Our bomb disposal teams inspect and move suspicious objects in trains, stairwells and streets. They need a portable tracked robot with an arm and gripper, so that the technician stays at a distance.

1. Volume: 60 robots a year.
2. Size: no wider than 550 mm, for train aisles. With its arm raised it turns round on a landing 900 mm wide. Stowed, it fits a van bay 1,000 mm long, 550 mm wide and 650 mm high.
3. Mass: 46 kg, lifted by two people.
4. Travel: 4 km/h on the flat. It climbs stairs of 180 mm rise and 280 mm going. The deck carries 20 kg.
5. Arm: lifts 3 kg at full reach, ahead or behind. Reach is at least 1.1 m.
6. Gripper: opens to 100 mm, grips with 120 N, and turns without end to unscrew caps.
7. Safety: one stop control halts everything, and the robot holds its posture and its load. The pictures stay on.
8. Supply: 24 V, four hours of mixed work. Batteries are changed without exposing the electronics.
9. Weather: rain, mud and hosing down, IP65.
10. Control: our console, by radio or fibre, with views ahead, behind and at the gripper, also in the dark.
11. Interfaces: a MIL-STD-1913 accessory rail on the deck, at least 120 mm long; our whip antennas with M10 studs; our payload plug, 10 ways, 5 A, M22 x 1 coupling, on the arm's foot.
12. Service: our technicians change worn tracks with hand tools.
13. Cost: at most €35,000 a robot for parts and assembly, and €20,000 for all tooling together.

The designer's answer:

**1. Stairs want a long robot, landings a short one**

The stair edges lie 333 mm apart, at 33 degrees. To ride level, the robot should bridge two pitches, 666 mm. Fixed tracks on 210 mm high loops would be 666 + 210 = 876 mm long and 378 mm wide, or 954 mm across corners. That won't turn on a 900 mm landing.

So the main tracks are short, 410 mm between axles, and four swinging tracks (flippers) extend them. Laid flat, each pair adds 234 mm: 879 mm in all. A front pair alone gives 645 mm, just short. With the flippers upright the corners sweep 2 x √(310² + 243²) = 788 mm.

**2. Pulling the weight upstairs**

I expect about 53 kg, or 520 N. With 200 N on the deck, the stairs ask (520 + 200) x sin 33° = 390 N. Each 400 W gearmotor drives a 100-tooth ring gear through a 20-tooth pinion and gives 25 N m at the wheel. Two tracks pull 2 x 25 / 0.092 = 543 N. At 135 rpm and 19 x 30.4 mm a turn, speed is 1.3 m/s.

**3. Standing up on the flippers**

One steel shaft turns each pair, so left and right stay in phase with one motor. Half the robot on a pair asks 260 x 0.234 = 61 N m, or 84 N m with the deck loaded. The worm drive gives 80 N m continuously and 120 N m at peak, so a loaded rise has to be brief.

A fall could overload the teeth, so the worm wheel sits in a friction clutch: 26.4 kN x 2 faces x 0.0228 m x 0.1 = 120 N m. The 18 mm shaft end, counted as a 14.5 mm round below its keyseat, then sees about 200 MPa; 42CrMo4, quenched and tempered, yields at about 430 in shear.

**4. Three kilograms at 1.2 m, without tipping**

Reach is 440 + 550 + 245 = 1,235 mm. Ahead on the main tracks alone, payload and arm tip with about 34 + 50 = 84 N m. The 41 kg base holds 402 N x 0.205 m = 82 N m, so nothing is left in hand. Flippers laid flat move the edge 234 mm forward and more than double that hold. The rating therefore applies over nose or tail, with the flippers down. The computer enforces this from the joint encoders. With the flippers up, or to the side, no part of the arm goes beyond 500 mm from the shoulder. That is 425 mm past the front edge, where payload and arm tip with at most (3 + 12) kg x 9.81 x 0.425 m = 63 N m. No flipper rises under an arm stretched further.

**5. Joints that must hold when the power goes**

| Joint | Needed, N m | Motor x teeth x efficiency, N m |
|---|---|---|
| Shoulder | 36 payload + about 56 arm = 92 | 7 x 27 x 0.58 = 110 |
| Elbow | about 49 | 4.7 x 22 x 0.58 = 60 |
| Wrist pitch | about 9 | 1.5 x 30 x 0.44 = 20 |

Strain wave units would be compact, but the turret's size gives only 40 N m; shoulder, elbow and flippers would need larger, dearer ones. The cost aim decides for worms. Flippers, shoulder and elbow share one hardened worm, running on bought bronze wheels. Its lead angle is 7.1 degrees, too steep to trust for holding, so each motor has a spring brake.

At 110 N m the shoulder's worm pushes 110 / 0.034 = 3.2 kN into small angular contact bearings. Their life needs testing.

**6. An arm that folds past itself**

The forearm runs beside the upper arm, 59 mm out, so the elbow can swing 300 degrees. The wrist brings the gripper back to within 30 mm of the middle.

The upper arm is a milled beam because it houses both 142 mm long motors end to end: 2 x (64 + 142) = 412 of its 440 mm. The forearm is a 40 x 2 tube: 49 N m / 1,860 mm³ = 26 MPa across its set screw holes, about three times that at their edges, against 240 at yield, with room inside for the wrist motor.

**7. A turret with a hole through it**

Here a hollow strain wave unit earns its price: its own bearing carries the arm and the cable passes through. On a 25 degree side slope the stretched arm asks 92 x sin 25° = 39 of its 40 N m. The arm's weight is estimated, but the unit may peak at 92 N m.

**8. Endless turning, parallel jaws**

One worm turns two 20-tooth wheels, which swing the fingers on parallel links. With 12 N m a side, the grip is 12 / 0.085 = 141 N nearly shut, and more when open. A slip ring feeds the grip motor. Shoulder, elbow and wrist don't turn endlessly, so flat cables coiled in closed chambers serve there. All cables run inside the arm, except those to the gripper camera and its lamps.

**9. Batteries outside the electronics**

Two packs laid in the hull would raise deck and folded arm by 58 mm, to about 648 of 650 mm, and each change would open the hull. They go inside the main track loops instead, behind lids with four screws, reached with the flippers swung clear. Together they hold 2 x 25.2 V x 11 Ah = 554 Wh, an average of 139 W over four hours.

**10. Stopping without going blind**

The stop button's two contacts open two separate cuts in the drive supply. Motors lose power and brakes close; computer, radio and cameras have their own supply. A collar stands 4 mm beyond the button's head against knocks.

**11. Tracks that come off sideways**

An endless track with an inner guide rib can't slide over a full-width wheel. Each main wheel therefore ends at the rib's groove, and its outer rim is screwed on afterwards. Rollers on jack screws tension the main track.

**Making, at 60 a year**

- Hull: a sawn 6061 extrusion with faced sides. The die is cheap beside a casting mould, and the constant section suits it.
- Housings, upper arm, fingers and hull ends: milled 6061, with pocket corners rounded for the cutter. Round pieces are turned.
- Wheels: turned acetal, which runs wet and dirty against rubber.
- Tracks: rubber pressed round an aramid ply. Two moulds take most of the tooling money.
- Column cover and camera post: printed PA12, as their hollow shapes need no mould.
- Bought: gearmotors, turret reducer, worm wheels, bearings, seals, drives, packs, cameras, radio and the two carrying straps, which aren't drawn.

**Assembly and service**

1. Ream dowelled pairs together and mark them.
2. Fit track motors and electronics tray, then flipper gearboxes, cross shafts and stub axles.
3. Add wheels, battery cases, main tracks and outer rims, then flippers and their tracks.
4. Close nose, tail and deck. Set in the turret and plug its leads through the deck hatch.
5. Build the arm joints on the bench, then join the arm from column to gripper, with sealant on its screwed faces.
6. Zero the encoders; test stop circuit, reach limit and leaks.

**Check against the brief**

The model lacks the changes that points 3, 7, 10 and 11 and the flipper frames still call for, and can't be released without them.

1. Volume: met; only the extrusions and the tracks need dies or moulds.
2. Size: met. Width 486 mm, turning circle 788 mm, stowed with the flippers upright about 890 x 486 x 590 mm.
3. Mass: missed, about 53 kg against 46. The nose's handle leaves 190 - 181 = 9 mm above the camera's boss, too little for a hand, and a higher one would stand in the lowered arm's way. So two webbing straps, each with a grip for a gloved hand, go with the robot: one loops round that handle, the other hooks into two steel eyes on the tail. 7 kg, plus what points 10 and 11 and thicker flipper frames add, must come off the whole robot, wheels, hull and gear housings first, to be worked out piece by piece, as a lighter base also holds the arm less.
4. Travel: speed met, 4.7 km/h. Stair pull and length met by calculation; climbing to be tested. Deck load met by calculation: 200 N x 216 mm / 4 on the 16 x 6 mm strip behind the hatch alone, less its 4 mm screw hole, gives 150 MPa. The 3 mm plate over the deck's largest pocket sees more: 200 N x 102 mm / 4 on a 20 mm strip gives 170, where 6061-T6 yields at about 240. The hatch is 4 mm sheet: 200 N x 116 mm / 4 on a 20 mm strip of it alone gives 109 MPa against about 160 at yield for 5052-H32, where 2 mm sheet would see 435.
5. Arm: reach met, 1,235 mm. Joint torques cover 3 kg; worm bearings to be tested.
6. Gripper: met by calculation, 120 mm, 141 N, endless.
7. Stop: power cut and pictures met by the circuit. Arm, flippers and tracks have brakes. The turret's holds 0.7 x 160 = 112 N m against 39: met. The others' torques aren't specified, so their hold isn't shown; each has to be worked out from its joint's load, or the pull on stairs, and written into the order. The gripper's 4.8 degree worm alone might creep under a load, so its motor has a spring brake too. At most 2 x 12 / (20 x 326) = 0.004 N m comes back to that brake, which holds 0.02: met by calculation.
8. Supply: 24 V and battery change met; four hours to be tested.
9. IP65: to be tested.
10. Control: radio to be tested with the console; fibre missed, as the tail's socket for it is electrical and there is no optical converter. The robot needs that converter, and the tail an optical socket. Your console's fibre, wavelength and plug decide both and have to be named; then a place for the converter has to be worked out, as the tray is full. Views: met ahead, behind and at the gripper, with lamps. Without light the tail's camera would serve only by day, so two 3 W lamps like the gripper's sit below the stop button.
11. Interfaces: rail (140 mm), antenna studs and payload coupling met; the payload plug's ten ways missed, as the arm's harness has only two ways of its own for it. A ten-core cable must go up through the turret; room for it has to be worked out.
12. Tracks: met with hand tools, but a main track needs both flippers on its side removed first.
13. Cost: not costed, so not shown. Before release, parts and assembly have to be priced against €35,000 and all tooling against €20,000. Shared worms, stock-cut pieces and few moulds serve it.

Other trade-offs: front and rear flippers can't both fold fully inward, as their tips would meet. A flipper yields sideways at an estimated 950 N on its tip. A fall can exceed that, so this stays open: the load has to be worked out and the 8 mm frame thickened to suit. Reamed pairs aren't interchangeable. The finger shafts' squares have only 0.04 mm of room in their wheels.

design.py (build123d, millimetres) builds the pieces and their assembly, and ends with product, the parts list, where each made piece names the folder of its shop programs. Its other words: bodies: what moves as one, the first standing still; joins: how the copies of a body hold; joints: a tree, each at 0 in the pose drawn; loops: pins that close a linkage; couples: gears, screws, belts and cables; cables: drawn only; order: each copy with the way it comes from, and how far; show: about six seconds of the product at work; carries: the load of its use; yearly: how many are made in a year; spec: the ratings, loads, sizes and flows of such a product; drives: what moves each axis; tools: tool points with their payload; tolerances: datums, sizes and fits that matter, by piece. Part 1 of 4:

FILE: design.py
"""Tracked disposal robot: sealed hull, two main tracks, four flippers, five-axis arm with parallel gripper."""

import math
from contextlib import contextmanager
from functools import cache, partial

from build123d import *


# ---------------------------------------------------------------- pose
FRONT_FLIPPER_UP, REAR_FLIPPER_UP = 32, 34
TURRET_TURN, UPPER_ARM_UP, FOREARM_UP, GRIPPER_DOWN, LINK_OPEN = 5.5, 15, 3, 12, 42
ANTENNA_SWIVEL = {1: 48, -1: 92}  # outward from straight back; the right one is turned clear of the folded arm

# ---------------------------------------------------------------- tracks; "out" is the distance from the robot's middle plane
TRACK_PITCH, WHEEL_SLOTS, TIP_SLOTS, MAIN_LINKS, FLIPPER_LINKS = 30.4, 19, 6, 46, 29
WHEEL_D, TIP_D, BELT, CLEAT_H = 180, 54, 5, 10
CORD_DEPTH, CORD_T, CORD_COVER = 2, 1, 1.5  # the ply of aramid cords in every track
# A carrier with two rollers lifts the upper run of each main track: by up to 22, which takes up 6 of its length. From the middle of the battery case
ROLLER_AT, ROLLER_D, ROLLER_W, CARRIER_Y, JACK_X, EAR_Y = (131, 75), 24, 58, (69, 83), 104, (53, 61)
RIM_SPLIT, RIM_PILOT, RIM_FLANGE = 158, 150, 4  # a main wheel's outer rim comes off beside the guide rib
CLEAT_FOOT, CLEAT_TOP, CLEAT_BEVEL, STUD_D, STUD_H, STUD_ALONG = 10, 6, 6, 4.5, 0.8, 4.5
LUG_D, SLOT_D, LUG_OFF, GUIDE_W, GUIDE_H = 10, 12, 2.5, 9, 4  # drive lugs and guide rib inside the belt
MAIN_W, MAIN_OUT, FLIPPER_W, FLIPPER_OUT = 72, 153, 50, 218
AXLE_Z = WHEEL_D / 2 + BELT + CLEAT_H
WHEELBASE = (MAIN_LINKS - WHEEL_SLOTS) * TRACK_PITCH / 2
AXLE_Y, FLIPPER_L = WHEELBASE / 2, 242.6
RIBS, RIB_W, RIM_BORE, HUB_D, WHEEL_DISH = 19, 4, 160, 64, [(86, 242), (147, 235)]
FRAME_T, CHEEK_T, CROSS_SHAFT_D, CROSS_SHAFT_END = 8, 10, 20, 234
TRACK_MODULE, RING_TEETH, PINION_TEETH = 1.5, 100, 20
RING_Z, RING_GEAR_D, SLEEVE_Z, SLEEVE_BORE, GUARD_SPIGOT, GUARD_H = (123.5, 133.5), 168.85, 115, 166, 154, 6.5
PINION_Z, PINION_HUB_D, PINION_END, PINION_KEY = (123, 133), 20, 137.5, 14
METAL_GRIP, SHAFT_GRIP = 0.02, 0.01  # how tight a bearing sits in aluminium (N7) and on a shaft (k6)
PLASTIC_GRIP = 0.15  # of the small bearings in the acetal tip wheels, which still grip at 75 C; the larger ones sit in aluminium hubs
BOND_GAP = 0.03  # the play of a ring that retaining compound holds
PINION_OFF = TRACK_MODULE * (RING_TEETH - PINION_TEETH) / 2

# ---------------------------------------------------------------- hull
HULL_OUT, WALL, FLOOR_Z, FLOOR_T, RIM_Z, DECK_Z, LEDGE = 114, 8, 56, 4, 184, 190, 16
TUB_FRONT, TUB_REAR, NOSE_Y, DECK_FRONT, TAIL_Y = -244, 290, -272, -252, 298
DECK_CORD, DECK_GROOVE_W, DECK_GROOVE_DEPTH = 2.5, 3.4, 1.85
NOSE_LOW, NOSE_HIGH, NOSE_BEVEL, CAMERA_Z, SENSOR_Z, BEZEL, CAMERA_BOSS_Z, HANDLE_BOSS_Z = 82, 147, 5, 154, 111, 50, 181, 175
LAMP_X, LAMP_Y, LAMP_Z, LAMP_STEP, LENS_D = 92, -288, 131, 25, 18
PANEL_X, PANEL_Z, CHIN_SLOT_AT, CHIN_SLOT_DEPTH = (48, 76), (86, 145), (80, 78), 10
HANDLE_X, HANDLE_Y, HANDLE_Z, HANDLE_D, HANDLE_BEND, HANDLE_FOOT = 66, -263, 195, 10, 17, 160
HANDLE_SLOT_W, HANDLE_FLOAT = HANDLE_D + 0.2, 0.5  # each leg floats sideways in a slot, which takes up the scatter of the bent span
ANTENNAS, ANTENNA_LEAN, ANTENNA_SEAT = (89, 250), 24.5, 16
RAIL_Y, RAIL_L, CLAMP_X = 125, 140, 80
STOP_AT, SWITCH_AT, TRAY_Z, TRAY_T = (-62, 151), (42, CAMERA_Z), FLOOR_Z + 8, 4  # both on the tail, out of the arm's way
STOP_GUARD_BORE, STOP_GUARD_H, STOP_GUARD_FLOOR = 60, 36, 3  # 4 higher than the button's head, with finger room round it
STRAP_EYE_T = 3
HATCH_Y, HATCH, HATCH_RIM, HATCH_T, GASKET_FREE, GASKET_T, BOARD_GAP = 14, (132, 104), 11, 4, 2, 1.3, 3
PACK, CASE_L, CASE_Y, CASE_DEPTH, CASE_WALL, CASE_BACK = (170, 100, 58), 175, (-70, EAR_Y[1]), 68, 2, 3

# ---------------------------------------------------------------- worm drives: module, worm's pitch diameter, thread length, to the bearings
BIG_WORM, SMALL_WORM = (2.5, 20, 28, 22), (1.25, 15, 20, 16)
SHOULDER_TEETH, ELBOW_TEETH, WRIST_TEETH, FINGER_TEETH = 27, 22, 30, 20
BIG_FACE, WRIST_FACE, FINGER_FACE, BACKLASH = 18, 12, 10, 0.12
SHOULDER_A, ELBOW_A = [(BIG_WORM[0] * z + BIG_WORM[1]) / 2 for z in (SHOULDER_TEETH, ELBOW_TEETH)]
WRIST_A, FINGER_A = [(SMALL_WORM[0] * z + SMALL_WORM[1]) / 2 for z in (WRIST_TEETH, FINGER_TEETH)]
BOX_FRONT, BOX_REAR, PLATE_T, BIG_COUPLING = -36, 56, 8, (33, 55)
WRIST_FRONT, WRIST_REAR, SMALL_PLATE_T, SMALL_COUPLING = -32, 42, 6, (24, 40)
CLUTCH_OUT, CLUTCH_END, CLUTCH_TOP, CLUTCH_SET_Z, TANG_W, TANG_FLOOR, ENCODER_PCD = 78, -30.5, 26, 21.5, 6, 12, 48
LINING_Z, PRESSURE_Z, SPRING_T, SPRING_CONE = BIG_FACE / 2 + 1.5, (-13.5, -10.5), 3, 0.4
NUT_Z = PRESSURE_Z[0] - 2 * SPRING_T - SPRING_CONE
# Along the shaft of a joint: floor of the gear chamber, sides of the cable's chamber, main bearing, seal, and the flat cable's middle
JOINT_FLOOR, JOINT_COIL, JOINT_BEARING, JOINT_SEAL, JOINT_CABLE = 10.5, (11.3, 20.5), 21.5, 29, 15.5
WRIST_FLOOR, WRIST_COIL, WRIST_BEARING, WRIST_SEAL, WRIST_CABLE = 8.5, (8.8, 15.7), 16.5, 24, 12.2
HOLDER_L = 6  # of the aluminium holder that keeps an encoder's magnet clear of the steel shaft
COUPLINGS = {"Large coupling": (8, 3, 18, BIG_COUPLING, 4), "Small coupling": (6, 2.5, 14, SMALL_COUPLING, 3)}
ROLL_MODULE, ROLL_TEETH, ROLL_PINION_TEETH, ROLL_BACKLASH, ROLL_MOTOR_WAY = 0.8, 54, 17, 0.08, -50

# ---------------------------------------------------------------- arm
TURRET_Y, SEAT_D, BASE_T, BASE_D, RING_D, REDUCER_Z, FOOT_D, FOOT_TOP = -130, 80, 8, 136, 108, 199, 80, 238
SEAT_SEAL = (SEAT_D - 2.3, 186.8)  # floor and height of the groove
RING_TOP, OUTPUT_Z, FLANGE_TOP, SKIRT_Z, SKIRT_BORE = 219, REDUCER_Z + 19, REDUCER_Z + 28, 211, 75
SHOULDER_Z, ARM_X, UPPER_ARM, FOREARM = 311, -45, 440, 550
COLUMN_W, COLUMN_X, COLUMN_COVER_X, SOCKET_Z = 60, (-5, 9), 32, 251
SHOULDER_D, ELBOW_D, DRUM_D, BEAM_W = 92, 80, 74, 42
BEAM_TOP, BEAM_BEVEL, BEAM_FLOOR, BEAM_COVER_T = (64, 60), (4, 11), -25, 4
FLANGE_T, FLANGE_Y = 10, (-77.5, 24)
BEAM_X = (BOX_REAR + PLATE_T, UPPER_ARM - BOX_REAR - PLATE_T - FLANGE_T)
TUBE_D, TUBE_WALL, TUBE_OFF, TUBE_FLANGE, DRUM_NOSE = 40, 2, 59, 50, 44
TUBE_L = FOREARM - DRUM_NOSE - WRIST_REAR - 3 * SMALL_PLATE_T
ROLL_OFF, ROLL_UP, BODY_X, BODY_Y, BODY_Z = 74, 10, (-28, 34), (-40, 32), (-102, 24)
SPINDLE_END, STAY_Z, ROLL_SET_Z, PINION_HUBS, PINION_FACE = -61, -67, 42.7, (27.2, 44), (30.5, 39.5)
PALM_Z, PALM_H, PIVOT_Z, GUIDE_OFF, LINK_L, LINK_T = (70, 135), 34, 112, (21, -13), 85, 5
FINGER_SHAFT_D, WHEEL_SEAT_D, WHEEL_FLAT, LINK_FLAT, FINGER_BUSH_D, FINGER_BUSH_L = 10, 14, 5.2, 3, 14, 8
FINGER_ROOT, JAW_T, JAW_RIB, BODY_VENT = 10, 7, 8, (15, 45)
FINGER_IN, FINGER_L, PAD_T, NOSE_D, NOSE_END, GRIP_Z = 26, 110, 2, 32, 160, 245
HEAD_Y, HEAD_Z, HEAD_W, HEAD_H, HEAD_LAMP_X = 66, (-8, 78), 52, 26, 13
EYE_AT, EYE_DOWN, PLUG_AT, POST_FOOT = (127, 18), 15, (-17, -82), 8

# ---------------------------------------------------------------- metric screws
PITCH = {2: 0.4, 2.5: 0.45, 3: 0.5, 4: 0.7, 5: 0.8, 6: 1, 8: 1.25, 10: 1.5}
CLEAR = {2: 2.4, 2.5: 2.9, 3: 3.4, 4: 4.5, 5: 5.5, 6: 6.6, 8: 9}
HEAD = {2: 3.8, 2.5: 4.5, 3: 5.5, 4: 7, 5: 8.5, 6: 10, 8: 13}
KEY = {2: 1.5, 2.5: 2, 3: 2.5, 4: 3, 5: 4, 6: 5, 8: 6}


def sin(a):
    return math.sin(math.radians(a))


def cos(a):
    return math.cos(math.radians(a))


def ring_of(d, count, start=0, at=(0, 0)):
    return [(at[0] + d / 2 * cos(start + 360 * k / count), at[1] + d / 2 * sin(start + 360 * k / count)) for k in range(count)]


def grid(us, vs):
    return [(u, v) for u in us for v in vs]


def moved(places, by):
    return [(u + by[0], v + by[1]) for u, v in places]


def both(v, about=0):
    return (about - v, about + v)


# ---------------------------------------------------------------- hole patterns, shared by the pieces that they join
MIDDLE = [(0, 0)]
DECK_SCREWS = grid(both(108), (-228, -142, -56, 30, 116, 190, 274))
END_SCREWS = grid(both(106), (FLOOR_Z + 8, RIM_Z - 8))
STUB_SCREWS, ENCODER_SCREWS, GUARD_SCREWS = ring_of(62, 6), ring_of(ENCODER_PCD, 2, 90), grid(both(60), both(38))
BRACKET_SCREWS, STOP_GUARD_SCREWS = [(-26, 52), (10, 54), (46, 52), (44, 33)], ring_of(51, 3, 90)
RIM_SCREWS = ring_of(158, WHEEL_SLOTS)[:-1:3]  # under every third slot, so that the rim fits only with its slots in line
HATCH_SCREWS = [p for p in grid((-72, 0, 72), (-58, 0, 58)) if any(p)]
TRACTION_SCREWS = ring_of(36, 4, 45)
CASE_SCREWS, CASE_PLUG = grid(both(70), both(30)), (-70, 0)
LID_SCREWS, RUNNER_SCREWS = grid(both(60), (-60, 55.5)), grid(both(60), (14, 52))
TRAY_SCREWS = grid(both(88), (-92, 112))
BASE_SCREWS, RING_SCREWS, REDUCER_SCREWS = ring_of(122, 6, 30), ring_of(102, 4, 45), ring_of(84, 12)
OUTPUT_HOLES, ROTOR_SCREWS, CAN_SCREWS, BRAKE_SCREWS = ring_of(46, 8), ring_of(27.5, 6), ring_of(75, 4, 45), ring_of(61, 3)
FOOT_SCREWS, FOOT_DOWELS = [p for p in ring_of(63, 8) if abs(p[0]) > 1], ring_of(63, 2, 90)
COLUMN_SCREWS = grid(both(24), (255, 290))
FRAME_SCREWS, CAP_SCREWS, RING_GEAR_SCREWS, HUB_SCREWS = ring_of(48, 6), ring_of(55, 3), ring_of(160, 10, 180 / RING_TEETH), ring_of(76.5, 6, 30)
CHEEK_SCREWS = [(106, 38), (122, -34), (196, 9)]
SHAFT_SCREWS, SHAFT_DOWELS = ring_of(28, 6), ring_of(28, 3, 30)
WRIST_SCREWS, WRIST_DOWEL = ring_of(20, 4, 45), ring_of(21, 1, 0)
BIG_MOTOR_SCREWS, SMALL_MOTOR_SCREWS = ring_of(26, 4, 45), ring_of(17, 4)
BEAM_SCREWS, BEAM_DOWELS, BEAM_CABLE, ENCODER_LEAD = [(-29, 0), (-54, 0)], [(-54, -13)], (-40, JOINT_CABLE), (-40, -13)  # from the worm's axis
FLANGE_SCREWS, FLANGE_HIGH, FLANGE_LOW = [(-24.5, -10), (-24.5, 10), (-56.5, 0)], grid((19.5,), both(17.5)), grid((-71.5,), both(14))  # likewise
PLATE_SCREWS = grid(both(13), both(19.5))
BEAM_COVER_SCREWS = grid((BEAM_X[0] + 5, 220, BEAM_X[1] - 5), both(15.5))
DRUM_COVER_SCREWS = [(-32.5, 0), (-5, 32), (-5, -32), (37, 11), (37, -11)]
TUBE_END_SCREWS, TUBE_CABLE, TUBE_SCREW_AT = grid(both(19.5), both(19.5)), (-8, WRIST_CABLE), 22
WRIST_COVER_SCREWS = [(-27.5, 8), (-14, -24.5), (14, -24.5), (28.5, 0)]
BLOCK_SCREWS, ROLL_DOWELS = grid((-22, 26), (-35, 27)), [(-22, -20), (14, 26)]
BODY_COVER_SCREWS = [(16, 20), (-5, 20), (20, -98), (-28, -98)]
PALM_SCREWS, NOSE_SCREWS, FINGER_SCREWS = grid(both(18.5), both(11.5)), ring_of(24.5, 4, 45), grid((0,), both(10.5))
BEZEL_SCREWS, BROW_SCREWS = grid(both(24), both(22, CAMERA_Z)), grid(both(33), (176,))
LAMP_SCREWS = grid(both(9.5), (-40.5, 37.5))
LAMP_BOARD_SCREWS = [(6.5, 12.5), (-6.5, -12.5)]
DRIVER, POWER, LAMP_BOARD = (62, 36), (146, 72), (20, 66)
DRIVER_SCREWS, POWER_SCREWS = grid(both(27.5), both(14.5)), grid((-69, 0, 69), both(32))
MOUNT_SCREWS, HEAD_SCREWS, POST_SCREWS = grid((0,), (-6, 12)), grid((0,), (3, 36)), grid(both(19.5), (18,))
TURRET_ENCODER_SCREWS, BASE_DOWEL, CAN_CABLE, RAIL_SCREWS = ring_of(38, 2, 90), (61, 0), (-27, 0), grid(both(40), (0,))
TAIL_PORTS, HEAD_CAP_SCREWS = [(92, 134), (68, CAMERA_Z), (88, CAMERA_Z)], grid((0,), both(8, HEAD_Y))
TAIL_LAMPS = grid((-84,), (104, 80))  # beside the end of the left track's motor
ROLL_MOTOR_AT = ring_of(ROLL_MODULE * (ROLL_TEETH + ROLL_PINION_TEETH), 1, ROLL_MOTOR_WAY)[0]
# units on the tray: place and size
TRAY_UNITS = {"Computer": ((-48, -55), (84, 56, 30)), "Radio modem": ((44, -55), (84, 52, 20)), "Turret drive": ((76, 14), (36, 60, 20)),
              "Left track drive": ((2, 84), (48, 60, 22)), "Right track drive": ((-52, 84), (48, 60, 22))}
POWER_AT, HULL_DRIVER_AT, ARM_DRIVER_X, WRIST_DRIVER_AT, HARNESS_Z, HARNESS_L = (-19, 13), (62, 76), 270, (-4.5, -73.5), 273, 20
POWER_PLUGS = {"Left pack": (-33, -25), "Right pack": (-33, 25), "Charger": (-43, 11), "Left track": (45, -25), "Right track": (45, 25), "Arm": (60, -11), "Turret": (46, 0), "Flippers": (58, 11),
               "Computer": (-53, -29), "Radio": (-41.5, -12), "Left lamps": (-59, 30), "Right lamps": (-49, 30), "Stop": (-68, 20), "Switch": (-26, 0), "Interlock": (12.5, 32), "Tail lamps": (-26, 12)}
DRIVER_PLUGS = {"in": (-13.5, 13), "out": (13.5, 13), "A": (-11, -11), "B": (11, -11), "encoder A": (-27.5, 0), "encoder B": (27.5, 0), "camera": (-20.5, -9.5), "grip": (20, -11.5)}
THERMAL_PADS, THERMAL_PAD = [(-11.5, 1.5), (14.5, 1.5)], 10  # under the two bridges


# ---------------------------------------------------------------- sketches and features
# A sketch across X has the coordinates (y, z), across Y (x, z), across Z (x, y).
def unit(way):
    return Vector(*[float(way[0] + "1") * (way[1] == a) for a in "XYZ"])


def spot(axis, level, p):
    return Vector(*{"X": (level, *p), "Y": (p[0], level, p[1]), "Z": (*p, level)}[axis[-1]])


def rect(us, vs, r=0):
    with BuildSketch() as s:
        with Locations((sum(us) / 2, sum(vs) / 2)):
            size = abs(us[1] - us[0]), abs(vs[1] - vs[0])
            RectangleRounded(*size, r) if r else Rectangle(*size)
    return s.sketch


def discs(d, places=MIDDLE):
    with BuildSketch() as s:
        with Locations(*places):
            Circle(d / 2)
    return s.sketch


def slot(a, b, w):
    with BuildSketch() as s:
        SlotCenterPoint(((a[0] + b[0]) / 2, (a[1] + b[1]) / 2), b, w)
    return s.sketch


def outline(points):
    """A polygon; a third number rounds that corner."""
    if sum(a[0] * b[1] - a[1] * b[0] for a, b in zip(points, points[1:] + points[:1])) < 0:
        points = points[::-1]
    with BuildSketch() as s:
        Polygon(*[p[:2] for p in points], align=None)
        for p in points:
            if len(p) > 2:
                fillet(s.vertices().sort_by_distance((*p[:2], 0))[0], p[2])
    return s.sketch


def bevelled(us, vs, c):
    with BuildSketch() as s:
        add(rect(us, vs))
        chamfer(s.vertices(), c)
    return s.sketch


def rounded(sketch, r, inner=True):
    """The sketch with its inner corners (or, for a pocket, its outer ones) rounded for the cutter."""
    with BuildSketch() as s:
        add(sketch)
        share = lambda v: sum(any(f.is_inside((v.X + u, v.Y + w, 0)) for f in s.faces()) for u, w in ring_of(0.1, 24, 4))
        fillet([v for v in s.vertices() if (share(v) > 13 if inner else share(v) < 11)], r)
    return s.sketch


def pad(axis, span, sketch, mode=Mode.ADD):
    plane = {"X": Plane.YZ, "Y": Plane.XZ, "Z": Plane.XY}[axis]
    extrude(Pos(spot(axis, span[0], (0, 0))) * plane.location * sketch, span[1] - span[0], dir=unit("+" + axis), mode=mode)


def pocket(axis, span, sketch):
    pad(axis, span, sketch, Mode.SUBTRACT)


def turned(profile):
    """A solid about Z through (diameter, z) corners; a third number chamfers that corner."""
    corners, flat = [], [Vector(p[0] / 2, 0, p[1]) for p in profile]
    for k, p in enumerate(profile):
        sides = flat[k - 1], flat[(k + 1) % len(flat)]
        corners += [flat[k] + (q - flat[k]).normalized() * p[2] for q in sides] if len(p) > 2 else [flat[k]]
    return Solid.revolve(Face(Wire.make_polygon(corners)), 360, Axis.Z)


def spin(profile, way="+Z", at=(0, 0), mode=Mode.ADD):
    """Revolves the profile about an axis through "at"; its z is the coordinate along that axis."""
    add(Plane(spot(way, 0, at), z_dir=unit(way)).location * turned(profile), mode=mode)


def sink(way, level, places, steps):
    """Holes that go in along "way" from "level", through (diameter, depth) corners."""
    tool = turned([(0, 0), *steps, *([(0, steps[-1][1])] if steps[-1][0] else [])])
    add([Plane(spot(way, level, p), z_dir=unit(way)).location * tool for p in places], mode=Mode.SUBTRACT)


def drill(way, level, places, d, depth, lead=0):
    sink(way, level, places, [(d + 2 * lead, 0), (d, lead), (d, depth)] if lead else [(d, 0), (d, depth)])


def clear(way, level, places, m, depth, head=0):
    """Clearance holes for M screws; head: the depth of a counterbore, or "sunk" for a countersink."""
    d, wide = CLEAR[m], max(HEAD[m] + 1, 5)
    mouth = [(2.24 * m, 0), (d, (2.24 * m - d) / 2)] if head == "sunk" else [(wide, 0), (wide, head), (d, head)] if head else [(d, 0)]
    sink(way, level, places, [*mouth, (d, depth)])


def tap(way, level, places, m, depth, through=False):
    core, deep = m - PITCH[m], depth + 2 * PITCH[m]
    sink(way, level, places, [(m, 0), (m, depth)] + ([] if through else [(core, depth), (core, deep), (0, deep + core / 2 * sin(20) / cos(20))]))


def keyseat(way, level, a, b, w, depth):
    """A seat for a DIN 6885 key, from centre a to centre b."""
    pocket(way[1], (level, level + float(way[0] + "1") * depth), slot(a, b, w))


def teeth(module, count, backlash=BACKLASH, tip=1, root=1.25, phase=0):
    """Outline of 20 degree involute teeth, the first centred on +X."""
    pitch = module * count / 2
    base, top, foot = pitch * cos(20), pitch + tip * module, pitch - root * module
    inv = lambda r: math.tan(a := math.acos(min(base / r, 1))) - a
    half = lambda r: math.degrees((math.pi * module / 2 - backlash) / (2 * pitch) + inv(pitch) - inv(r))
    low, edges = max(base, foot), []
    for k in range(count):
        at = lambda r, side, k=k: Vector(*ring_of(2 * r, 1, phase + 360 * k / count + side * half(r))[0])
        edges += [Edge.make_three_point_arc(at(low, -1), at((low + top) / 2, -1), at(top, -1)), Edge.make_line(at(top, -1), at(top, 1)),
                  Edge.make_three_point_arc(at(top, 1), at((low + top) / 2, 1), at(low, 1)), Edge.make_line(at(foot, 1), at(foot, -1, k + 1))]
        if low > foot:
            edges += [Edge.make_line(at(low, 1), at(foot, 1)), Edge.make_line(at(foot, -1), at(low, -1))]
    return Face(Wire(edges))


def worm_teeth(worm, count, face):
    """Right-hand throated teeth, centred on z = 0, as a hob of the worm's shape leaves them when it is fed in radially."""
    module, d = worm[:2]
    pitch, hob = module * count / 2, d / 2 + 1.25 * module
    a, sections = pitch + d / 2, []
    for z in [face * (k / 6 - 0.5) for k in range(7)]:
        deep = math.sqrt(hob ** 2 - z ** 2)
        root, tip = a - deep, min(a - math.sqrt(max((d / 2 - module) ** 2 - z ** 2, 0)), pitch + 1.3 * module)

        def flank(r, side):
            """The angle, from the middle of a gap, that the hob's thread sweeps out at the radius r."""
            swept = []
            for y in [a - r + (deep - a + r) * k / 24 for k in range(25)]:
                half = math.pi * module / 4 + BACKLASH / 2 - (math.hypot(y, z) - d / 2) * sin(20) / cos(20)
                across = math.sqrt(max(r * r - (a - y) ** 2, 0))
                swept.append((half + side * module / 2 * math.atan2(z, y)) / pitch + abs(math.atan2(across, a - y) - across / pitch))
            return side * math.degrees(max(swept))
        sides = [[(r, flank(r, side)) for r in [root + (tip - root) * k / 6 for k in range(7)]] for side in (-1, 1)]
        corners = [[Vector(*ring_of(2 * r, 1, 360 * (k + 0.5) / count + turn)[0], z) for r, turn in side] for k in range(count + 1) for side in sides]
        sections.append(Wire([edge for near, far, following in zip(corners[::2], corners[1::2], corners[2::2])
                              for edge in (Edge.make_spline(near[::-1]), Edge.make_line(near[0], far[0]), Edge.make_spline(far), Edge.make_line(far[-1], following[-1]))]))
    add(Solid.make_loft(sections, ruled=True))


def worm_groove(worm):
    """Width at the root and depth of a worm's thread."""
    return math.pi * worm[0] / 2 - 2.5 * worm[0] * sin(20) / cos(20) + 0.05, 2.25 * worm[0]


def worm_thread(worm):
    """Cuts the single right-hand thread; its groove crosses +X at z = 0."""
    module, d = worm[:2]
    lead, (width, depth), root = math.pi * module, worm_groove(worm), d / 2 - 1.25 * module
    flare = width / 2 + (depth + 0.3) * sin(20) / cos(20)
    section = Face(Wire.make_polygon([(root, 0, -width / 2), (root + depth + 0.3, 0, -flare), (root + depth + 0.3, 0, flare), (root, 0, width / 2)]))
    turn = Solid.sweep(section, Wire([Edge.make_helix(lead, lead, root)]), is_frenet=True)
    for k in range(-4, 4):
        add(Pos(0, 0, k * lead) * turn, mode=Mode.SUBTRACT)


def flatted(d, flats):
    """Section of a shaft or bore with flats, given as (direction, distance from the axis)."""
    with BuildSketch() as s:
        Circle(d / 2)
        for way, off in flats:
            add(Rot(0, 0, way) * rect((off, d), both(d)), mode=Mode.SUBTRACT)
    return s.sketch


# ================================================================ hull
def axle_ends():
    """For each axle and side: the side's sign, the axle's y, and the way to its flipper motor if the worm is on this side."""
    return [(side, end * AXLE_Y, -end if side == -end else 0) for end in (-1, 1) for side in (-1, 1)]


def traction_y(side):
    return AXLE_Y + side * PINION_OFF


def tub_section(stock=0):
    inner, ledge = HULL_OUT - WALL, HULL_OUT - LEDGE
    half = [(HULL_OUT + stock, FLOOR_Z), (HULL_OUT + stock, RIM_Z), (ledge, RIM_Z), (ledge, RIM_Z - 4), (ledge + 4, RIM_Z - 14), (inner, RIM_Z - 14), (inner, FLOOR_Z + 14),
            (ledge + 4, FLOOR_Z + 14), (ledge, FLOOR_Z + 8), (80, FLOOR_Z + 8), (80, FLOOR_Z + FLOOR_T)]
    return half + [(-x, z) for x, z in reversed(half)]


def make_hull_tub():
    with BuildPart() as tub:
        pad("Y", (TUB_FRONT, TUB_REAR), outline(tub_section()))
        for side, y, motor in axle_ends():
            way, level = "-X" if side > 0 else "+X", side * HULL_OUT
            round_axle = lambda places, turn=1: [(y + turn * u, AXLE_Z + v) for u, v in places]
            if motor:
                clear(way, level, round_axle(BRACKET_SCREWS, motor), 5, WALL, "sunk")
            else:
                tap(way, level, round_axle(ENCODER_SCREWS), 3, WALL, through=True)
            drill(way, level, round_axle(MIDDLE), 40, WALL, lead=0.5)
            tap(way, level, round_axle(STUB_SCREWS), 5, WALL, through=True)
            if y > 0:
                drill(way, level, [(traction_y(side), AXLE_Z)], 24, WALL, lead=0.5)  # the motor's pilot inside, its shaft seal outside
                clear(way, level, [(traction_y(side) + u, AXLE_Z + v) for u, v in TRACTION_SCREWS], 4, WALL, "sunk")
                tap(way, level, round_axle(GUARD_SCREWS), 3, 5)
            else:
                tap(way, level, [(u, AXLE_Z + v) for u, v in CASE_SCREWS], 5, WALL, through=True)
                drill(way, level, [(side * CASE_PLUG[0], AXLE_Z + CASE_PLUG[1])], 16.2, WALL)  # the pack's socket
        for side in (-1, 1):
            bays = [rect(span, (FLOOR_Z + 8, 160)) for span in ((-146, -84), both(56), (84, 116))]
            pocket("X", (side * (HULL_OUT - 5), side * HULL_OUT), rounded(rect((-146, 140), (148, RIM_Z - 18)) + bays, 8.5, False))
        tap("-Z", RIM_Z, DECK_SCREWS, 4, 9)
        tap("-Z", FLOOR_Z + 8, TRAY_SCREWS, 3, 5)
        tap("+Y", TUB_FRONT, END_SCREWS, 5, 10)
        tap("-Y", TUB_REAR, END_SCREWS, 5, 7)
    return tub.part


def deck_seal_path(grow=0):
    return rect(both(101.5 + grow), (TUB_FRONT - 4 - grow, TUB_REAR + 4 + grow), 4 + grow)


def hatch_outline(grow=0):
    return rect(both(HATCH[0] / 2 + grow), both(HATCH[1] / 2 + grow), 12 - grow / 2)


def make_deck():
    with BuildPart() as deck:
        pad("Z", (RIM_Z, DECK_Z), rect(both(HULL_OUT), (DECK_FRONT, TAIL_Y), 3))
        chamfer(deck.faces().sort_by(Axis.Z)[-1].edges(), 1)
        pocket("Z", (RIM_Z, RIM_Z + DECK_GROOVE_DEPTH), deck_seal_path(DECK_GROOVE_W / 2) - deck_seal_path(-DECK_GROOVE_W / 2))  # groove for the seal
        for half, span in ((92, (-238, -202)), (92, (82, 116)), (92, (134, 236)), (70, (242, 284))):
            pocket("Z", (RIM_Z, RIM_Z + 3), rect(both(half), span, 12))
        pocket("Z", (RIM_Z, DECK_Z), Pos(0, HATCH_Y) * hatch_outline())  # over the fuses and the arm's plugs
        tap("-Z", DECK_Z, moved(HATCH_SCREWS, (0, HATCH_Y)), 4, 6, through=True)
        clear("-Z", DECK_Z, DECK_SCREWS, 4, 6, "sunk")
        drill("-Z", DECK_Z, [(0, TURRET_Y)], SEAT_D, 6, lead=0.8)  # arm seat, 80 H7
        tap("-Z", DECK_Z, moved(BASE_SCREWS, (0, TURRET_Y)), 5, 6, through=True)
        drill("-Z", DECK_Z, moved([BASE_DOWEL], (0, TURRET_Y)), 4, 6)
        tap("-Z", DECK_Z, grid(both(CLAMP_X), (TURRET_Y,)), 5, 6, through=True)
        tap("-Z", DECK_Z, moved(RAIL_SCREWS, (0, RAIL_Y)), 4, 6, through=True)
        drill("-Z", DECK_Z, grid(both(ANTENNAS[0]), ANTENNAS[1:]), 12.2, 6)
    return deck.part


def make_hatch():
    with BuildPart() as hatch:
        pad("Z", (0, HATCH_T), hatch_outline(HATCH_RIM))
        clear("-Z", HATCH_T, HATCH_SCREWS, 4, HATCH_T)
    return hatch.part


def make_hatch_gasket():  # closed-cell EPDM foam, ASTM D1056 2A1, squeezed by a third: so soft that the hatch stays flat between its screws
    with BuildPart() as gasket:
        pad("Z", (0, GASKET_FREE), hatch_outline(HATCH_RIM) - hatch_outline())
        clear("-Z", GASKET_FREE, HATCH_SCREWS, 4, GASKET_FREE)
    return gasket.part


def make_nose():
    slope = Plane((0, NOSE_Y, NOSE_HIGH), x_dir=(1, 0, 0), z_dir=(0, NOSE_HIGH - RIM_Z, DECK_FRONT - 1 - NOSE_Y))
    with BuildPart() as nose:
        pad("X", both(HULL_OUT), outline([(TUB_FRONT, FLOOR_Z), (TUB_FRONT, RIM_Z), (DECK_FRONT - 1, RIM_Z), (NOSE_Y, NOSE_HIGH), (NOSE_Y, NOSE_LOW), (TUB_FRONT - 4, FLOOR_Z)]))
        pad("Z", (FLOOR_Z, RIM_Z), bevelled(both(HULL_OUT), (NOSE_Y, 0), NOSE_BEVEL), Mode.INTERSECT)
        pad("Y", (NOSE_Y, TUB_FRONT), rect(both(27), (120, CAMERA_BOSS_Z)))  # camera boss
        for side in (-1, 1):
            pad("Y", (NOSE_Y, TUB_FRONT), rect((side * 54, side * 106), (120, HANDLE_BOSS_Z)))  # foot of the handle and seat of the lamps
            extrude(slope.location * rect((side * 40, side * (LAMP_X - 14)), (-10, 11.5), 6.5), 10, mode=Mode.SUBTRACT)  # the slope runs on under the foot
            pocket("Y", (NOSE_Y, NOSE_Y + CHIN_SLOT_DEPTH), rect(both(6, side * CHIN_SLOT_AT[0]), both(3.5, CHIN_SLOT_AT[1]), 3.2))
            pocket("Y", (NOSE_Y, NOSE_Y + 1.5), rect([side * x for x in PANEL_X], PANEL_Z, 2))
            pocket("Y", (NOSE_Y, NOSE_Y + 0.5), rect(both(0.75, side * 26), (NOSE_LOW - 2, 127)))  # seams of the middle panel
            drill("+Y", NOSE_Y, [(side * sum(PANEL_X) / 2, sum(PANEL_Z) / 2)], 20, 7)  # speaker and microphone
            drill("+Y", NOSE_Y, [(side * LAMP_X, LAMP_Z - 12)], 9, 7)
            tap("+Y", NOSE_Y, [(side * LAMP_X + u, LAMP_Z + v) for u, v in LAMP_SCREWS], 3, 6)
        pocket("Y", (NOSE_Y, NOSE_Y + 0.5), rect(both(26.75), both(0.75, 126.25)))
        pocket("Y", (NOSE_Y + 6, TUB_FRONT), rounded(rect(both(98), (100, 146)) + rect(both(72), (86, 146)), 5.5, False))
        pocket("Y", (TUB_FRONT - 11, TUB_FRONT), rounded(rect(both(98), (70, 146)) + [rect((side * 23, side * 56), (140, 170)) for side in (-1, 1)], 5.5, False))
        drill("+Y", NOSE_Y, [(0, CAMERA_Z)], 40, 3)
        drill("+Y", NOSE_Y, [(0, CAMERA_Z)], 32, 28)
        drill("+Y", NOSE_Y, [(0, SENSOR_Z)], 9, 7)
        tap("+Y", NOSE_Y, BEZEL_SCREWS, 2.5, 6)
        drill("+Y", NOSE_Y, BROW_SCREWS, 6.5, DECK_FRONT - 3 - NOSE_Y)
        tap("+Y", DECK_FRONT - 3, BROW_SCREWS, 3, 7)
        for x in both(HANDLE_X):
            pocket("Z", (HANDLE_FOOT, HANDLE_BOSS_Z), slot((x - HANDLE_FLOAT, HANDLE_Y), (x + HANDLE_FLOAT, HANDLE_Y), HANDLE_SLOT_W))
        clear("-Y", TUB_FRONT, grid(both(HANDLE_X), (HANDLE_FOOT + 7,)), 4, TUB_FRONT - HANDLE_Y, 6)
        clear("+Y", NOSE_Y, END_SCREWS, 5, 28, 23)
    return nose.part


def make_tail():
    with BuildPart() as tail:
        pad("Y", (TUB_REAR, TAIL_Y), rect(both(HULL_OUT), (FLOOR_Z, RIM_Z)))
        pocket("Y", (TUB_REAR, TUB_REAR + 5), rect((-60, 92), (72, 122), 8))
        drill("-Y", TAIL_Y, TAIL_LAMPS, 20, 8)
        pocket("Y", (TUB_REAR, TUB_REAR + 4), rect(both(18, STOP_AT[0]), both(21, STOP_AT[1]), 6.5))
        drill("-Y", TAIL_Y, [STOP_AT], 22.3, 8)  # IEC 60947-5-1 D22 button
        tap("-Y", TAIL_Y, moved(STOP_GUARD_SCREWS, STOP_AT), 4, 8, through=True)
        drill("-Y", TAIL_Y, [SWITCH_AT], 16.2, 8)  # IEC 60947-5-1 D16 switch
        clear("-Y", TAIL_Y, END_SCREWS, 5, 8, "sunk")
        drill("-Y", TAIL_Y, [(0, CAMERA_Z)], 40, 3)
        drill("-Y", TAIL_Y, [(0, CAMERA_Z)], 32, 8)
        tap("-Y", TAIL_Y, BEZEL_SCREWS, 2.5, 8, through=True)
        tap("-Y", TAIL_Y, TAIL_PORTS, 10, 8, through=True)  # vent, charging and fibre sockets
    return tail.part


def make_strap_eye():  # under an upper screw of the tail; the carrying strap hooks in above the deck
    with BuildPart() as eye:
        pad("Z", (0, STRAP_EYE_T), slot((0, 0), (0, 22), 16))
        clear("-Z", STRAP_EYE_T, MIDDLE, 5, STRAP_EYE_T, "sunk")
        drill("-Z", STRAP_EYE_T, [(0, 22)], 9, STRAP_EYE_T)
    return eye.part


def make_stop_guard():  # takes the knocks that would press the stop button
    d = STOP_GUARD_BORE + 5
    with BuildPart() as guard:
        spin([(34, 0), (d, 0), (d, STOP_GUARD_H, 0.7), (STOP_GUARD_BORE, STOP_GUARD_H, 0.7), (STOP_GUARD_BORE, STOP_GUARD_FLOOR), (34, STOP_GUARD_FLOOR)])
        clear("-Z", STOP_GUARD_FLOOR, STOP_GUARD_SCREWS, 4, STOP_GUARD_FLOOR)
    return guard.part


def make_bezel():
    with BuildPart() as bezel:
        pad("Z", (0, 2), rect(both(BEZEL / 2 + 2), both(BEZEL / 2), 3))
        pad("Z", (2, 4), rect(both(BEZEL / 2), both(BEZEL / 2), 16))
        drill("-Z", 4, MIDDLE, 36, 4, lead=2)
        clear("-Z", 2, moved(BEZEL_SCREWS, (0, -CAMERA_Z)), 2.5, 2)
    return bezel.part


def make_sound_panel():
    with BuildPart() as panel:
        pad("Z", (0, 1.5), rect(both((PANEL_X[1] - PANEL_X[0]) / 2 - 0.3), both((PANEL_Z[1] - PANEL_Z[0]) / 2 - 0.3), 2))
        pocket("Z", (0, 1.5), discs(1.5, grid((-6, -3, 0, 3, 6), (-6, -3, 0, 3, 6))))
    return panel.part


def make_lamp_housing():
    depth = NOSE_Y - LAMP_Y
    with BuildPart() as case:
        pad("X", both(14), outline([(-45, 0), (44, 0), (44, depth - 7), (37, depth), (-42, depth), (-45, depth - 3)]))
        pocket("Z", (0, 7), rect(both(11), both(34), 2.5))
        for k in (-1, 0, 1):
            sink("-Z", depth, [(0, k * LAMP_STEP)], [(LENS_D + 2, 0), (LENS_D, 1), (LENS_D, 7), (14, 7), (14, depth - 7)])
        tap("+Z", 7, LAMP_BOARD_SCREWS, 2, 5)
        clear("-Z", depth, LAMP_SCREWS, 3, depth, 7)
    return case.part


def make_handle():
    with BuildPart() as handle:
        with BuildLine(Plane.XZ):
            FilletPolyline((-HANDLE_X, 0), (-HANDLE_X, HANDLE_Z - HANDLE_FOOT), (HANDLE_X, HANDLE_Z - HANDLE_FOOT), (HANDLE_X, 0), radius=HANDLE_BEND)
        with BuildSketch(Plane((-HANDLE_X, 0, 0))):
            Circle(HANDLE_D / 2)
        sweep()
        tap("-Y", HANDLE_D / 2, grid(both(HANDLE_X), (7,)), 4, HANDLE_D, through=True)
    return handle.part


def rail_section():  # MIL-STD-1913 accessory rail
    half = [(7.8, 0), (7.8, 3.6), (10.6, 6.4), (10.6, 7), (8, 9.6)]
    return half + [(-u, v) for u, v in reversed(half)]


def make_deck_rail():
    with BuildPart() as rail:
        pad("X", both(RAIL_L / 2), outline(rail_section()))
        for k in range(-6, 7):
            pocket("Z", (6.6, 10), rect(both(2.65, 10 * k), both(12)))
        clear("-Z", 9.6, RAIL_SCREWS, 4, 9.6, 7)
    return rail.part


def make_arm_clamp():
    with BuildPart() as clamp:
        pad("Z", (0, BASE_T + 5), slot((0, -32), (0, 14), 16))
        pad("Z", (BASE_T, BASE_T + 5), rounded(slot((0, -32), (0, 14), 16) + rect((0, 17), both(9), 3), 3.5))
        clear("-Z", BASE_T + 5, MIDDLE, 5, BASE_T + 5, 5)
        drill("-X", 8, [(-28, 6.5)], 6.5, 16)  # for the lanyard
    return clamp.part


def make_antenna_foot():  # swivels on its M12 x 1 spigot
    seat = Pos(0, 0, ANTENNA_SEAT) * Rot(-ANTENNA_LEAN, 0, 0)
    with BuildPart() as foot:
        spin([(5, -11), (12, -11, 0.6), (12, -2), (10.5, -2), (10.5, 0), (30, 0), (30, 24), (0, 24), (0, 10), (5, 9)])
        split(bisect_by=Plane(seat), keep=Keep.BOTTOM)
        with Locations(seat):
            add(turned([(0, 0), (10, 0), (10, -9), (8.5, -9), (8.5, -12), (0, -13.5)]), mode=Mode.SUBTRACT)  # M10 for the antenna's stud
    return foot.part


def unit_screws(name):
    (x, y), size = TRAY_UNITS[name]
    return [(x, y + k * (size[1] / 2 - 4)) for k in (-1, 1)]


def tray_threads():
    return [p for name in TRAY_UNITS for p in unit_screws(name)] + moved(POWER_SCREWS, POWER_AT) + moved(DRIVER_SCREWS, HULL_DRIVER_AT)


def make_tray():
    with BuildPart() as tray:
        pad("Z", (0, TRAY_T), rect(both(96), (-98, 118), 5) - discs(90, [(0, TURRET_Y)]))
        for x in both(34, POWER_AT[0]):
            pocket("Z", (0, TRAY_T), rect(both(26, x), both(26, POWER_AT[1]), 5))
        clear("-Z", TRAY_T, TRAY_SCREWS, 3, TRAY_T)
        tap("-Z", TRAY_T, tray_threads(), 3, TRAY_T, through=True)
    return tray.part


def board(size, screws, hole):
    with BuildPart() as pcb:
        pad("Z", (0, 1.6), rect(both(size[0] / 2), both(size[1] / 2), 2))
        drill("-Z", 1.6, screws, hole, 1.6)
    return pcb.part


def make_power_board():
    return board(POWER, POWER_SCREWS, 3.2)


def make_driver_board():
    return board(DRIVER, DRIVER_SCREWS, 3.2)


def make_lamp_board():
    return board(LAMP_BOARD, LAMP_BOARD_SCREWS, 2.2)


def case_outline():
    return rect(both(CASE_L / 2), CASE_Y, 8.3 + CASE_WALL)


def make_battery_case():  # inside the track's loop, z outward from the hull; it carries the runner below and the carrier above
    depth, wall, back, middle = CASE_DEPTH, CASE_WALL, CASE_BACK, MAIN_OUT - HULL_OUT
    ribs = [rect(both(4, x), (math.copysign(PACK[1] / 2 + 0.5, y), 2 * y)) for x, y in LID_SCREWS]  # hold the pack and take the screws of runner and lid
    ear = [(CASE_L / 2 - 12, EAR_Y[1]), (JACK_X + 10, EAR_Y[1]), (JACK_X + 10, EAR_Y[0]), (CASE_L / 2, EAR_Y[0], 8.3), (CASE_L / 2, EAR_Y[0] - 12), (CASE_L / 2 - 12, EAR_Y[0] - 12)]
    with BuildPart() as case:
        pad("Z", (0, depth), case_outline())
        for side in (-1, 1):
            pad("Z", both(12, middle), outline([(side * p[0], *p[1:]) for p in ear]))
        pocket("Z", (back, depth), rounded(rect(both(CASE_L / 2 - wall), (CASE_Y[0] + wall, CASE_Y[1] - wall)) - ribs, 8.3, False))
        pad("Z", (back, depth - PACK[2]), Sketch() + [slot((x, -32), (x, 32), 4) for x in both(44)])  # the pack lies on these
        pocket("Z", (0, back), rect(both(39), (-58, 50), 10))
        tap("+Y", CASE_Y[0], RUNNER_SCREWS, 4, 10)
        clear("-Y", EAR_Y[1], grid(both(JACK_X), (middle,)), 8, EAR_Y[1] - EAR_Y[0])
        clear("-Z", back, CASE_SCREWS, 5, back)
        drill("-Z", back, [CASE_PLUG], 23, back)
        tap("-Z", depth, LID_SCREWS, 4, 9)
    return case.part


def make_battery_lid():
    with BuildPart() as lid:
        pad("Z", (0, 3), case_outline())
        clear("-Z", 3, LID_SCREWS, 4, 3)
        drill("-Z", 3, grid(both(30), (CASE_Y[0] + CASE_WALL + 3,)), 4, 3)  # drains; the pack itself is potted
    return lid.part


FORK = both(2, ROLLER_W / 2 + 3.1)  # inner and outer face of the carrier's cheeks


def make_track_carrier():  # stands on two jack screws, each locked by a nut over and under the case's ear; z from the track's middle
    (x, y), (low, high), (inner, outer) = ROLLER_AT, CARRIER_Y, FORK
    quarter = [(JACK_X - 20, 3, 5), (JACK_X - 10, 11), (x - 20, 11, 3.2), (x - 20, outer), (x + 6, outer), (x + 6, inner), (x - ROLLER_D / 2 - 1.5, inner, 3.2)]
    half = quarter + [(p[0], -p[1], *p[2:]) for p in reversed(quarter)]
    with BuildPart() as carrier:
        pad("Y", CARRIER_Y, outline(half + [(-p[0], *p[1:]) for p in reversed(half)]))
        tap("-Y", high, grid(both(JACK_X), (0,)), 8, high - low, through=True)
        drill("-Z", outer, grid(both(x), (y,)), 5, 2 * outer)
    return carrier.part


def make_carrier_roller():  # the guide rib runs in its groove, the lugs beside it
    seat, end, groove = 16 - PLASTIC_GRIP * 2 / 3, ROLLER_W / 2, GUIDE_W / 2 + 1.5
    half = [(11, end - 5), (seat, end - 5), (seat, end, 0.4), (ROLLER_D, end, 1), (ROLLER_D, groove), (ROLLER_D - 2, groove)]
    with BuildPart() as roller:
        spin(half + [(p[0], -p[1], *p[2:]) for p in reversed(half)])
    return roller.part


def make_track_runner():  # y away from the battery case, z outward
    top = WHEEL_D / 2 - LUG_D / 2 + LUG_OFF - 0.5 + CASE_Y[0]
    with BuildPart() as runner:
        pad("Z", (6, CASE_DEPTH), outline([(-103, 0), (103, 0), (103, top - 8), (83, top, 20), (-83, top, 20), (-103, top - 8)]))
        pocket("Y", (top - 1.2, top), rect(both(110), both(GUIDE_W / 2 + 1.5, MAIN_OUT - HULL_OUT)))  # the guide rib bears here before the lugs touch
        for side in (-1, 1):
            for span, depth in (((2, 52), top - 4.5), ((68, 98), top - 10.5)):
                pocket("Y", (0, depth), rect([side * x for x in span], (9, CASE_DEPTH - 3), 5.5))
        clear("-Y", top, RUNNER_SCREWS, 4, top, 9)
    return runner.part


# ================================================================ running gear; z is "out", along the axle
def belt_run(big, small, centres, off=0):
    """A function from the length along the cords to the point and the outward direction there; it starts on the big wheel's far side."""
    r1, r2 = big / 2 + CORD_DEPTH, small / 2 + CORD_DEPTH
    lean = math.degrees(math.asin((r1 - r2) / centres))
    marks = [math.radians(90 + lean) * r1, centres * cos(lean), 2 * math.radians(90 - lean) * r2, centres * cos(lean)]

    def at(s):
        s %= sum(marks) + marks[0]
        turn = lambda length, r: math.degrees(length / r)
        if s < marks[0] or s > sum(marks):
            a, x, r = 180 + turn(s if s < marks[0] else s - sum(marks) - marks[0], r1), 0, r1
        elif s < sum(marks[:2]):
            a, share = 270 + lean, (s - marks[0]) / marks[1]
            x, r = share * centres, r1 + share * (r2 - r1)
        elif s < sum(marks[:3]):
            a, x, r = 270 + lean + turn(s - sum(marks[:2]), r2), centres, r2
        else:
            a, share = 90 - lean, (sum(marks) - s) / marks[1]
            x, r = share * centres, r1 + share * (r2 - r1)
        return x + (r - CORD_DEPTH + off) * cos(a), (r - CORD_DEPTH + off) * sin(a), a
    return at, sum(marks) + marks[0]

def loop(big, small, centres):
    """The outline round two circles, the big one at the origin."""
    lean = math.degrees(math.asin((big - small) / 2 / centres))
    p, q = ring_of(big, 1, 90 - lean)[0], ring_of(small, 1, 90 - lean, (centres, 0))[0]
    with BuildSketch() as s:
        with BuildLine():
            ThreePointArc(p, (-big / 2, 0), (p[0], -p[1]))
            Line((p[0], -p[1]), (q[0], -q[1]))
            ThreePointArc((q[0], -q[1]), (centres + small / 2, 0), q)
            Line(q, p)
        make_face()
    return s.sketch


# Where the first lug stands, in degrees round the wheel, so that every lug of the six tracks lies in a slot.
SLOT_STEP = 360 / WHEEL_SLOTS
FLIPPER_PHASE = (180 - FRONT_FLIPPER_UP - REAR_FLIPPER_UP + SLOT_STEP / 2) % SLOT_STEP / 2
MAIN_PHASE = (-FRONT_FLIPPER_UP - FLIPPER_PHASE + 180) % SLOT_STEP


def lugs(small, centres, links, phase):
    at, length = belt_run(WHEEL_D, small, centres)
    return [at(math.radians(phase) * (WHEEL_D / 2 + CORD_DEPTH) + k * length / links) for k in range(links)]


def cord_ply(small, centres, width):
    inner, outer = [loop(WHEEL_D + 2 * depth, small + 2 * depth, centres) for depth in both(CORD_T / 2, CORD_DEPTH)]
    with BuildPart() as ply:
        pad("Z", (-width / 2, width / 2 - CORD_COVER), outer - inner)  # one edge stands on the mould
    return ply.part


def track(small, centres, links, width, phase, stud_across):
    grown = lambda by: loop(WHEEL_D + 2 * by, small + 2 * by, centres)
    top, half = BELT + CLEAT_H, width / 2
    with BuildPart() as cleat:  # x outward from the belt's inner face
        pad("Z", both(half), outline([(BELT - 1.5, -CLEAT_FOOT / 2), (top, -CLEAT_TOP / 2), (top, CLEAT_TOP / 2), (BELT - 1.5, CLEAT_FOOT / 2)]))
        chamfer(cleat.faces().sort_by(Axis.X)[-1].edges().filter_by(Axis.Y), CLEAT_BEVEL)
    place = lambda p: Pos(p[0], p[1]) * Rot(0, 0, p[2])
    stud = Solid.make_cone(STUD_D / 2 + 0.5, STUD_D / 2 - STUD_H, STUD_H + 0.5, Plane.YZ.offset(BELT - 0.5))
    step = math.degrees(STUD_ALONG / (WHEEL_D / 2 + CORD_DEPTH))
    with BuildPart() as belt:
        pad("Z", both(half), grown(BELT) - grown(0) + (discs(LUG_D, [(x + LUG_OFF * cos(a), y + LUG_OFF * sin(a)) for x, y, a in lugs(small, centres, links, phase)]) & grown(1)))
        pad("Z", both(GUIDE_W / 2), grown(1) - grown(-GUIDE_H))
        add([place(p) * cleat.part for p in lugs(small, centres, links, phase)])
        add([place(p) * Pos(0, 0, z) * stud for off in both(step, SLOT_STEP / 2) for p in lugs(small, centres, links, phase + off) for z in both(stud_across)])
        add(cord_ply(small, centres, width), mode=Mode.SUBTRACT)
    return belt.part


def make_main_track():
    return track(WHEEL_D, WHEELBASE, MAIN_LINKS, MAIN_W, MAIN_PHASE - 180, 12)


def make_flipper_track():
    return track(TIP_D, FLIPPER_L, FLIPPER_LINKS, FLIPPER_W, FLIPPER_PHASE - 180, 8.5)


def lug_slots(d, count, span):
    pocket("Z", span, discs(SLOT_D, ring_of(d + 2 * LUG_OFF, count)))


def make_stub_axle():
    seat = 40 + SHAFT_GRIP
    with BuildPart() as axle:
        spin([(26, 106.5, 0.5), (39.97, 106.5, 0.5), (39.97, HULL_OUT), (76, HULL_OUT), (76, 119, 0.5), (45, 119), (45, 140, 0.5), (seat, 140), (seat, 196),
              (37.5, 196), (37.5, 197.85), (seat, 197.85), (seat, 203, 0.5), (30, 203, 0.5), (30, 197), (26, 197), (26, 177), (22, 177), (22, 126.5), (26, 126.5)])
        clear("-Z", 119, STUB_SCREWS, 5, 5)
    return axle.part


def make_gear_guard():  # carries the seal that closes the ring gear's greased chamber
    with BuildPart() as guard:
        spin([(77, 0), (SLEEVE_BORE - 3, 0), (SLEEVE_BORE - 3, 2), (GUARD_SPIGOT + 3, 2), (GUARD_SPIGOT + 3, GUARD_H - 4), (GUARD_SPIGOT, GUARD_H - 4), (GUARD_SPIGOT, GUARD_H, 0.5),
              (GUARD_SPIGOT - 3.5, GUARD_H), (GUARD_SPIGOT - 3.5, 2), (77, 2)])
        drill("-Z", 2, [(PINION_OFF, 0)], 26, 2)
        clear("-Z", 2, GUARD_SCREWS, 3, 2)
    return guard.part


def make_wheel_hub():
    seat = 62 - METAL_GRIP
    with BuildPart() as hub:
        spin([(seat, 131, 0.5), (67.95, 131, 0.5), (67.95, 155), (84, 155), (84, 162, 0.5), (67, 162), (67, 198, 0.5), (seat, 198, 0.5), (seat, 184), (58, 184), (58, 152), (seat, 152)])
        tap("+Z", 155, HUB_SCREWS, 4, 7, through=True)
    return hub.part


def wheel_body(inside):
    """inside: corners of the rim on the hull's side of the web. The wheel ends with the guide rib's groove, so that the track slides straight on."""
    groove, floor = MAIN_OUT - GUIDE_W / 2 - 0.5, WHEEL_D - 2 * GUIDE_H - 1
    spin([(68, 149), (RIM_PILOT, 149), (RIM_PILOT, 145), *inside, (169, 117, 0.5), (WHEEL_D, 117, 0.5), (WHEEL_D, groove, 1), (floor, groove), (floor, RIM_SPLIT, 1),
          (RIM_PILOT, RIM_SPLIT, 0.5), (RIM_PILOT, 155), (68, 155, 0.5)])
    lug_slots(WHEEL_D, WHEEL_SLOTS, (117, RIM_SPLIT))
    clear("+Z", 149, HUB_SCREWS, 4, 6)
    tap("-Z", RIM_SPLIT, RIM_SCREWS, 4, 9.5)


def make_main_wheel():
    with BuildPart() as wheel:
        wheel_body([(154, 145), (154, RING_Z[1]), (169, RING_Z[1])])
        tap("+Z", RING_Z[1], RING_GEAR_SCREWS, 3, 8)
    return wheel.part


def make_front_wheel():
    with BuildPart() as wheel:
        wheel_body([(169, 145)])
        drill("-Z", 155, ring_of(116, 6), 30, 6)  # let mud and water out
    return wheel.part


def make_wheel_rim():  # screwed on after the main track; it carries that track's outer half and drives the flipper's track
    bore, top = RIM_PILOT - 5, RIM_SPLIT + RIM_FLANGE
    with BuildPart() as rim:
        spin([(bore, RIM_SPLIT - 2.5), (RIM_PILOT - 0.1, RIM_SPLIT - 2.5, 0.5), (RIM_PILOT - 0.1, RIM_SPLIT), (WHEEL_D, RIM_SPLIT, 1), (WHEEL_D, 212, 1), (168, 212, 0.5), (168, top), (bore, top)])
        lug_slots(WHEEL_D, WHEEL_SLOTS, (RIM_SPLIT, 212))
        clear("-Z", top, RIM_SCREWS, 4, RIM_FLANGE)
    return rim.part


def ring_teeth():
    return teeth(TRACK_MODULE, RING_TEETH, -BACKLASH, tip=1.25, root=0.85)


def ring_gear_blank():
    """The seal's lip runs in the sleeve; the step at the back holds a 1.5 mm O-ring against the wheel."""
    (low, high), step = RING_Z, RING_Z[1] - 1.15
    return [(147, low), (SLEEVE_BORE, low), (SLEEVE_BORE, SLEEVE_Z + 0.7), (SLEEVE_BORE + 1.4, SLEEVE_Z), (RING_GEAR_D, SLEEVE_Z), (RING_GEAR_D, step), (165, step), (165, high), (147, high)]


def make_ring_gear():
    with BuildPart() as ring:
        spin(ring_gear_blank())
        pocket("Z", RING_Z, ring_teeth())
        clear("+Z", RING_Z[0], RING_GEAR_SCREWS, 3, RING_Z[1] - RING_Z[0])
    return ring.part


def make_track_pinion():  # its key bears over teeth and hub: 44 MPa at the motor's rated torque, 62 at its peak
    with BuildPart() as pinion:
        pad("Z", PINION_Z, teeth(TRACK_MODULE, PINION_TEETH))
        pad("Z", (PINION_Z[1], PINION_END), discs(PINION_HUB_D))
        pocket("Z", (PINION_Z[0], PINION_END), keyed_bore(12, 4, 1.8))
    return pinion.part


def make_cross_shaft():
    half = [(0, CROSS_SHAFT_END), (17.98, CROSS_SHAFT_END, 0.5), (17.98, 206), (CROSS_SHAFT_D - 0.04, 206, 0.7)]
    with BuildPart() as shaft:
        spin(half + [(p[0], -p[1], *p[2:]) for p in reversed(half)])
        for side, way in ((1, "-Z"), (-1, "+Z")):
            tap(way, side * CROSS_SHAFT_END, MIDDLE, 6, 14)
            keyseat("-X", 9, (0, side * 210.5), (0, side * 229.5), 6, 3.5)
        keyseat("-X", 10, (0, CLUTCH_OUT - 14), (0, CLUTCH_OUT + 8), 6, 3.5)
    return shaft.part


def make_clutch_hub():  # z from the worm's plane toward the wall
    relief = both(1, NUT_Z + 2)
    with BuildPart() as hub:
        spin([(CROSS_SHAFT_D, CLUTCH_END, 0.5), (30, CLUTCH_END, 0.8), (30, relief[0]), (28, relief[0]), (28, relief[1]), (29.97, relief[1]), (29.97, LINING_Z),
              (58, LINING_Z), (58, LINING_Z + 6.5, 2), (32, LINING_Z + 6.5), (32, CLUTCH_TOP, 0.5), (CROSS_SHAFT_D, CLUTCH_TOP, 0.5)])
        pocket("Z", (CLUTCH_END, CLUTCH_TOP), rect((0, 12.8), both(3)))
        for side in (-1, 1):  # for the pressure plate's tangs
            pocket("Y", (side * TANG_FLOOR, side * 16), slot((0, CLUTCH_END - 5), (0, PRESSURE_Z[1]), TANG_W))
        tap("-Y", 16, [(0, CLUTCH_SET_Z)], 5, 8, through=True)
    return hub.part


def make_friction_washer():
    with BuildPart() as washer:
        pad("Z", (0, 1.5), discs(58) - discs(30.4))
    return washer.part


def make_pressure_plate():  # its tangs keep the clutch's torque off spring and nut
    with BuildPart() as plate:
        pad("Z", PRESSURE_Z, discs(60) - (discs(30.5) - [rect(both(TANG_W / 2 - 0.3), (side * (TANG_FLOOR + 0.4), side * 16)) for side in (-1, 1)]))
    return plate.part


def make_clutch_nut():  # M30 x 1
    with BuildPart() as nut:
        spin([(30, -8.5), (46, -8.5, 0.5), (46, -1.5), (36, -1.5), (36, 0), (30, 0)])
        drill("+Z", -8.5, ring_of(39.5, 4), 3.5, 4)  # for the pin spanner
    return nut.part


def worm_seat(a):
    """Bore of the large worm's bearings, thread of its cap and room of its coupling, along X at the height a."""
    spin([(0, BOX_FRONT - 4), (28, BOX_FRONT - 4), (28, BOX_FRONT + 5), (27, BOX_FRONT + 5), (27, -29.2), (26, -29.2), (26, 30), (21, 30), (21, BOX_REAR), (0, BOX_REAR)], "+X", (a, 0), Mode.SUBTRACT)
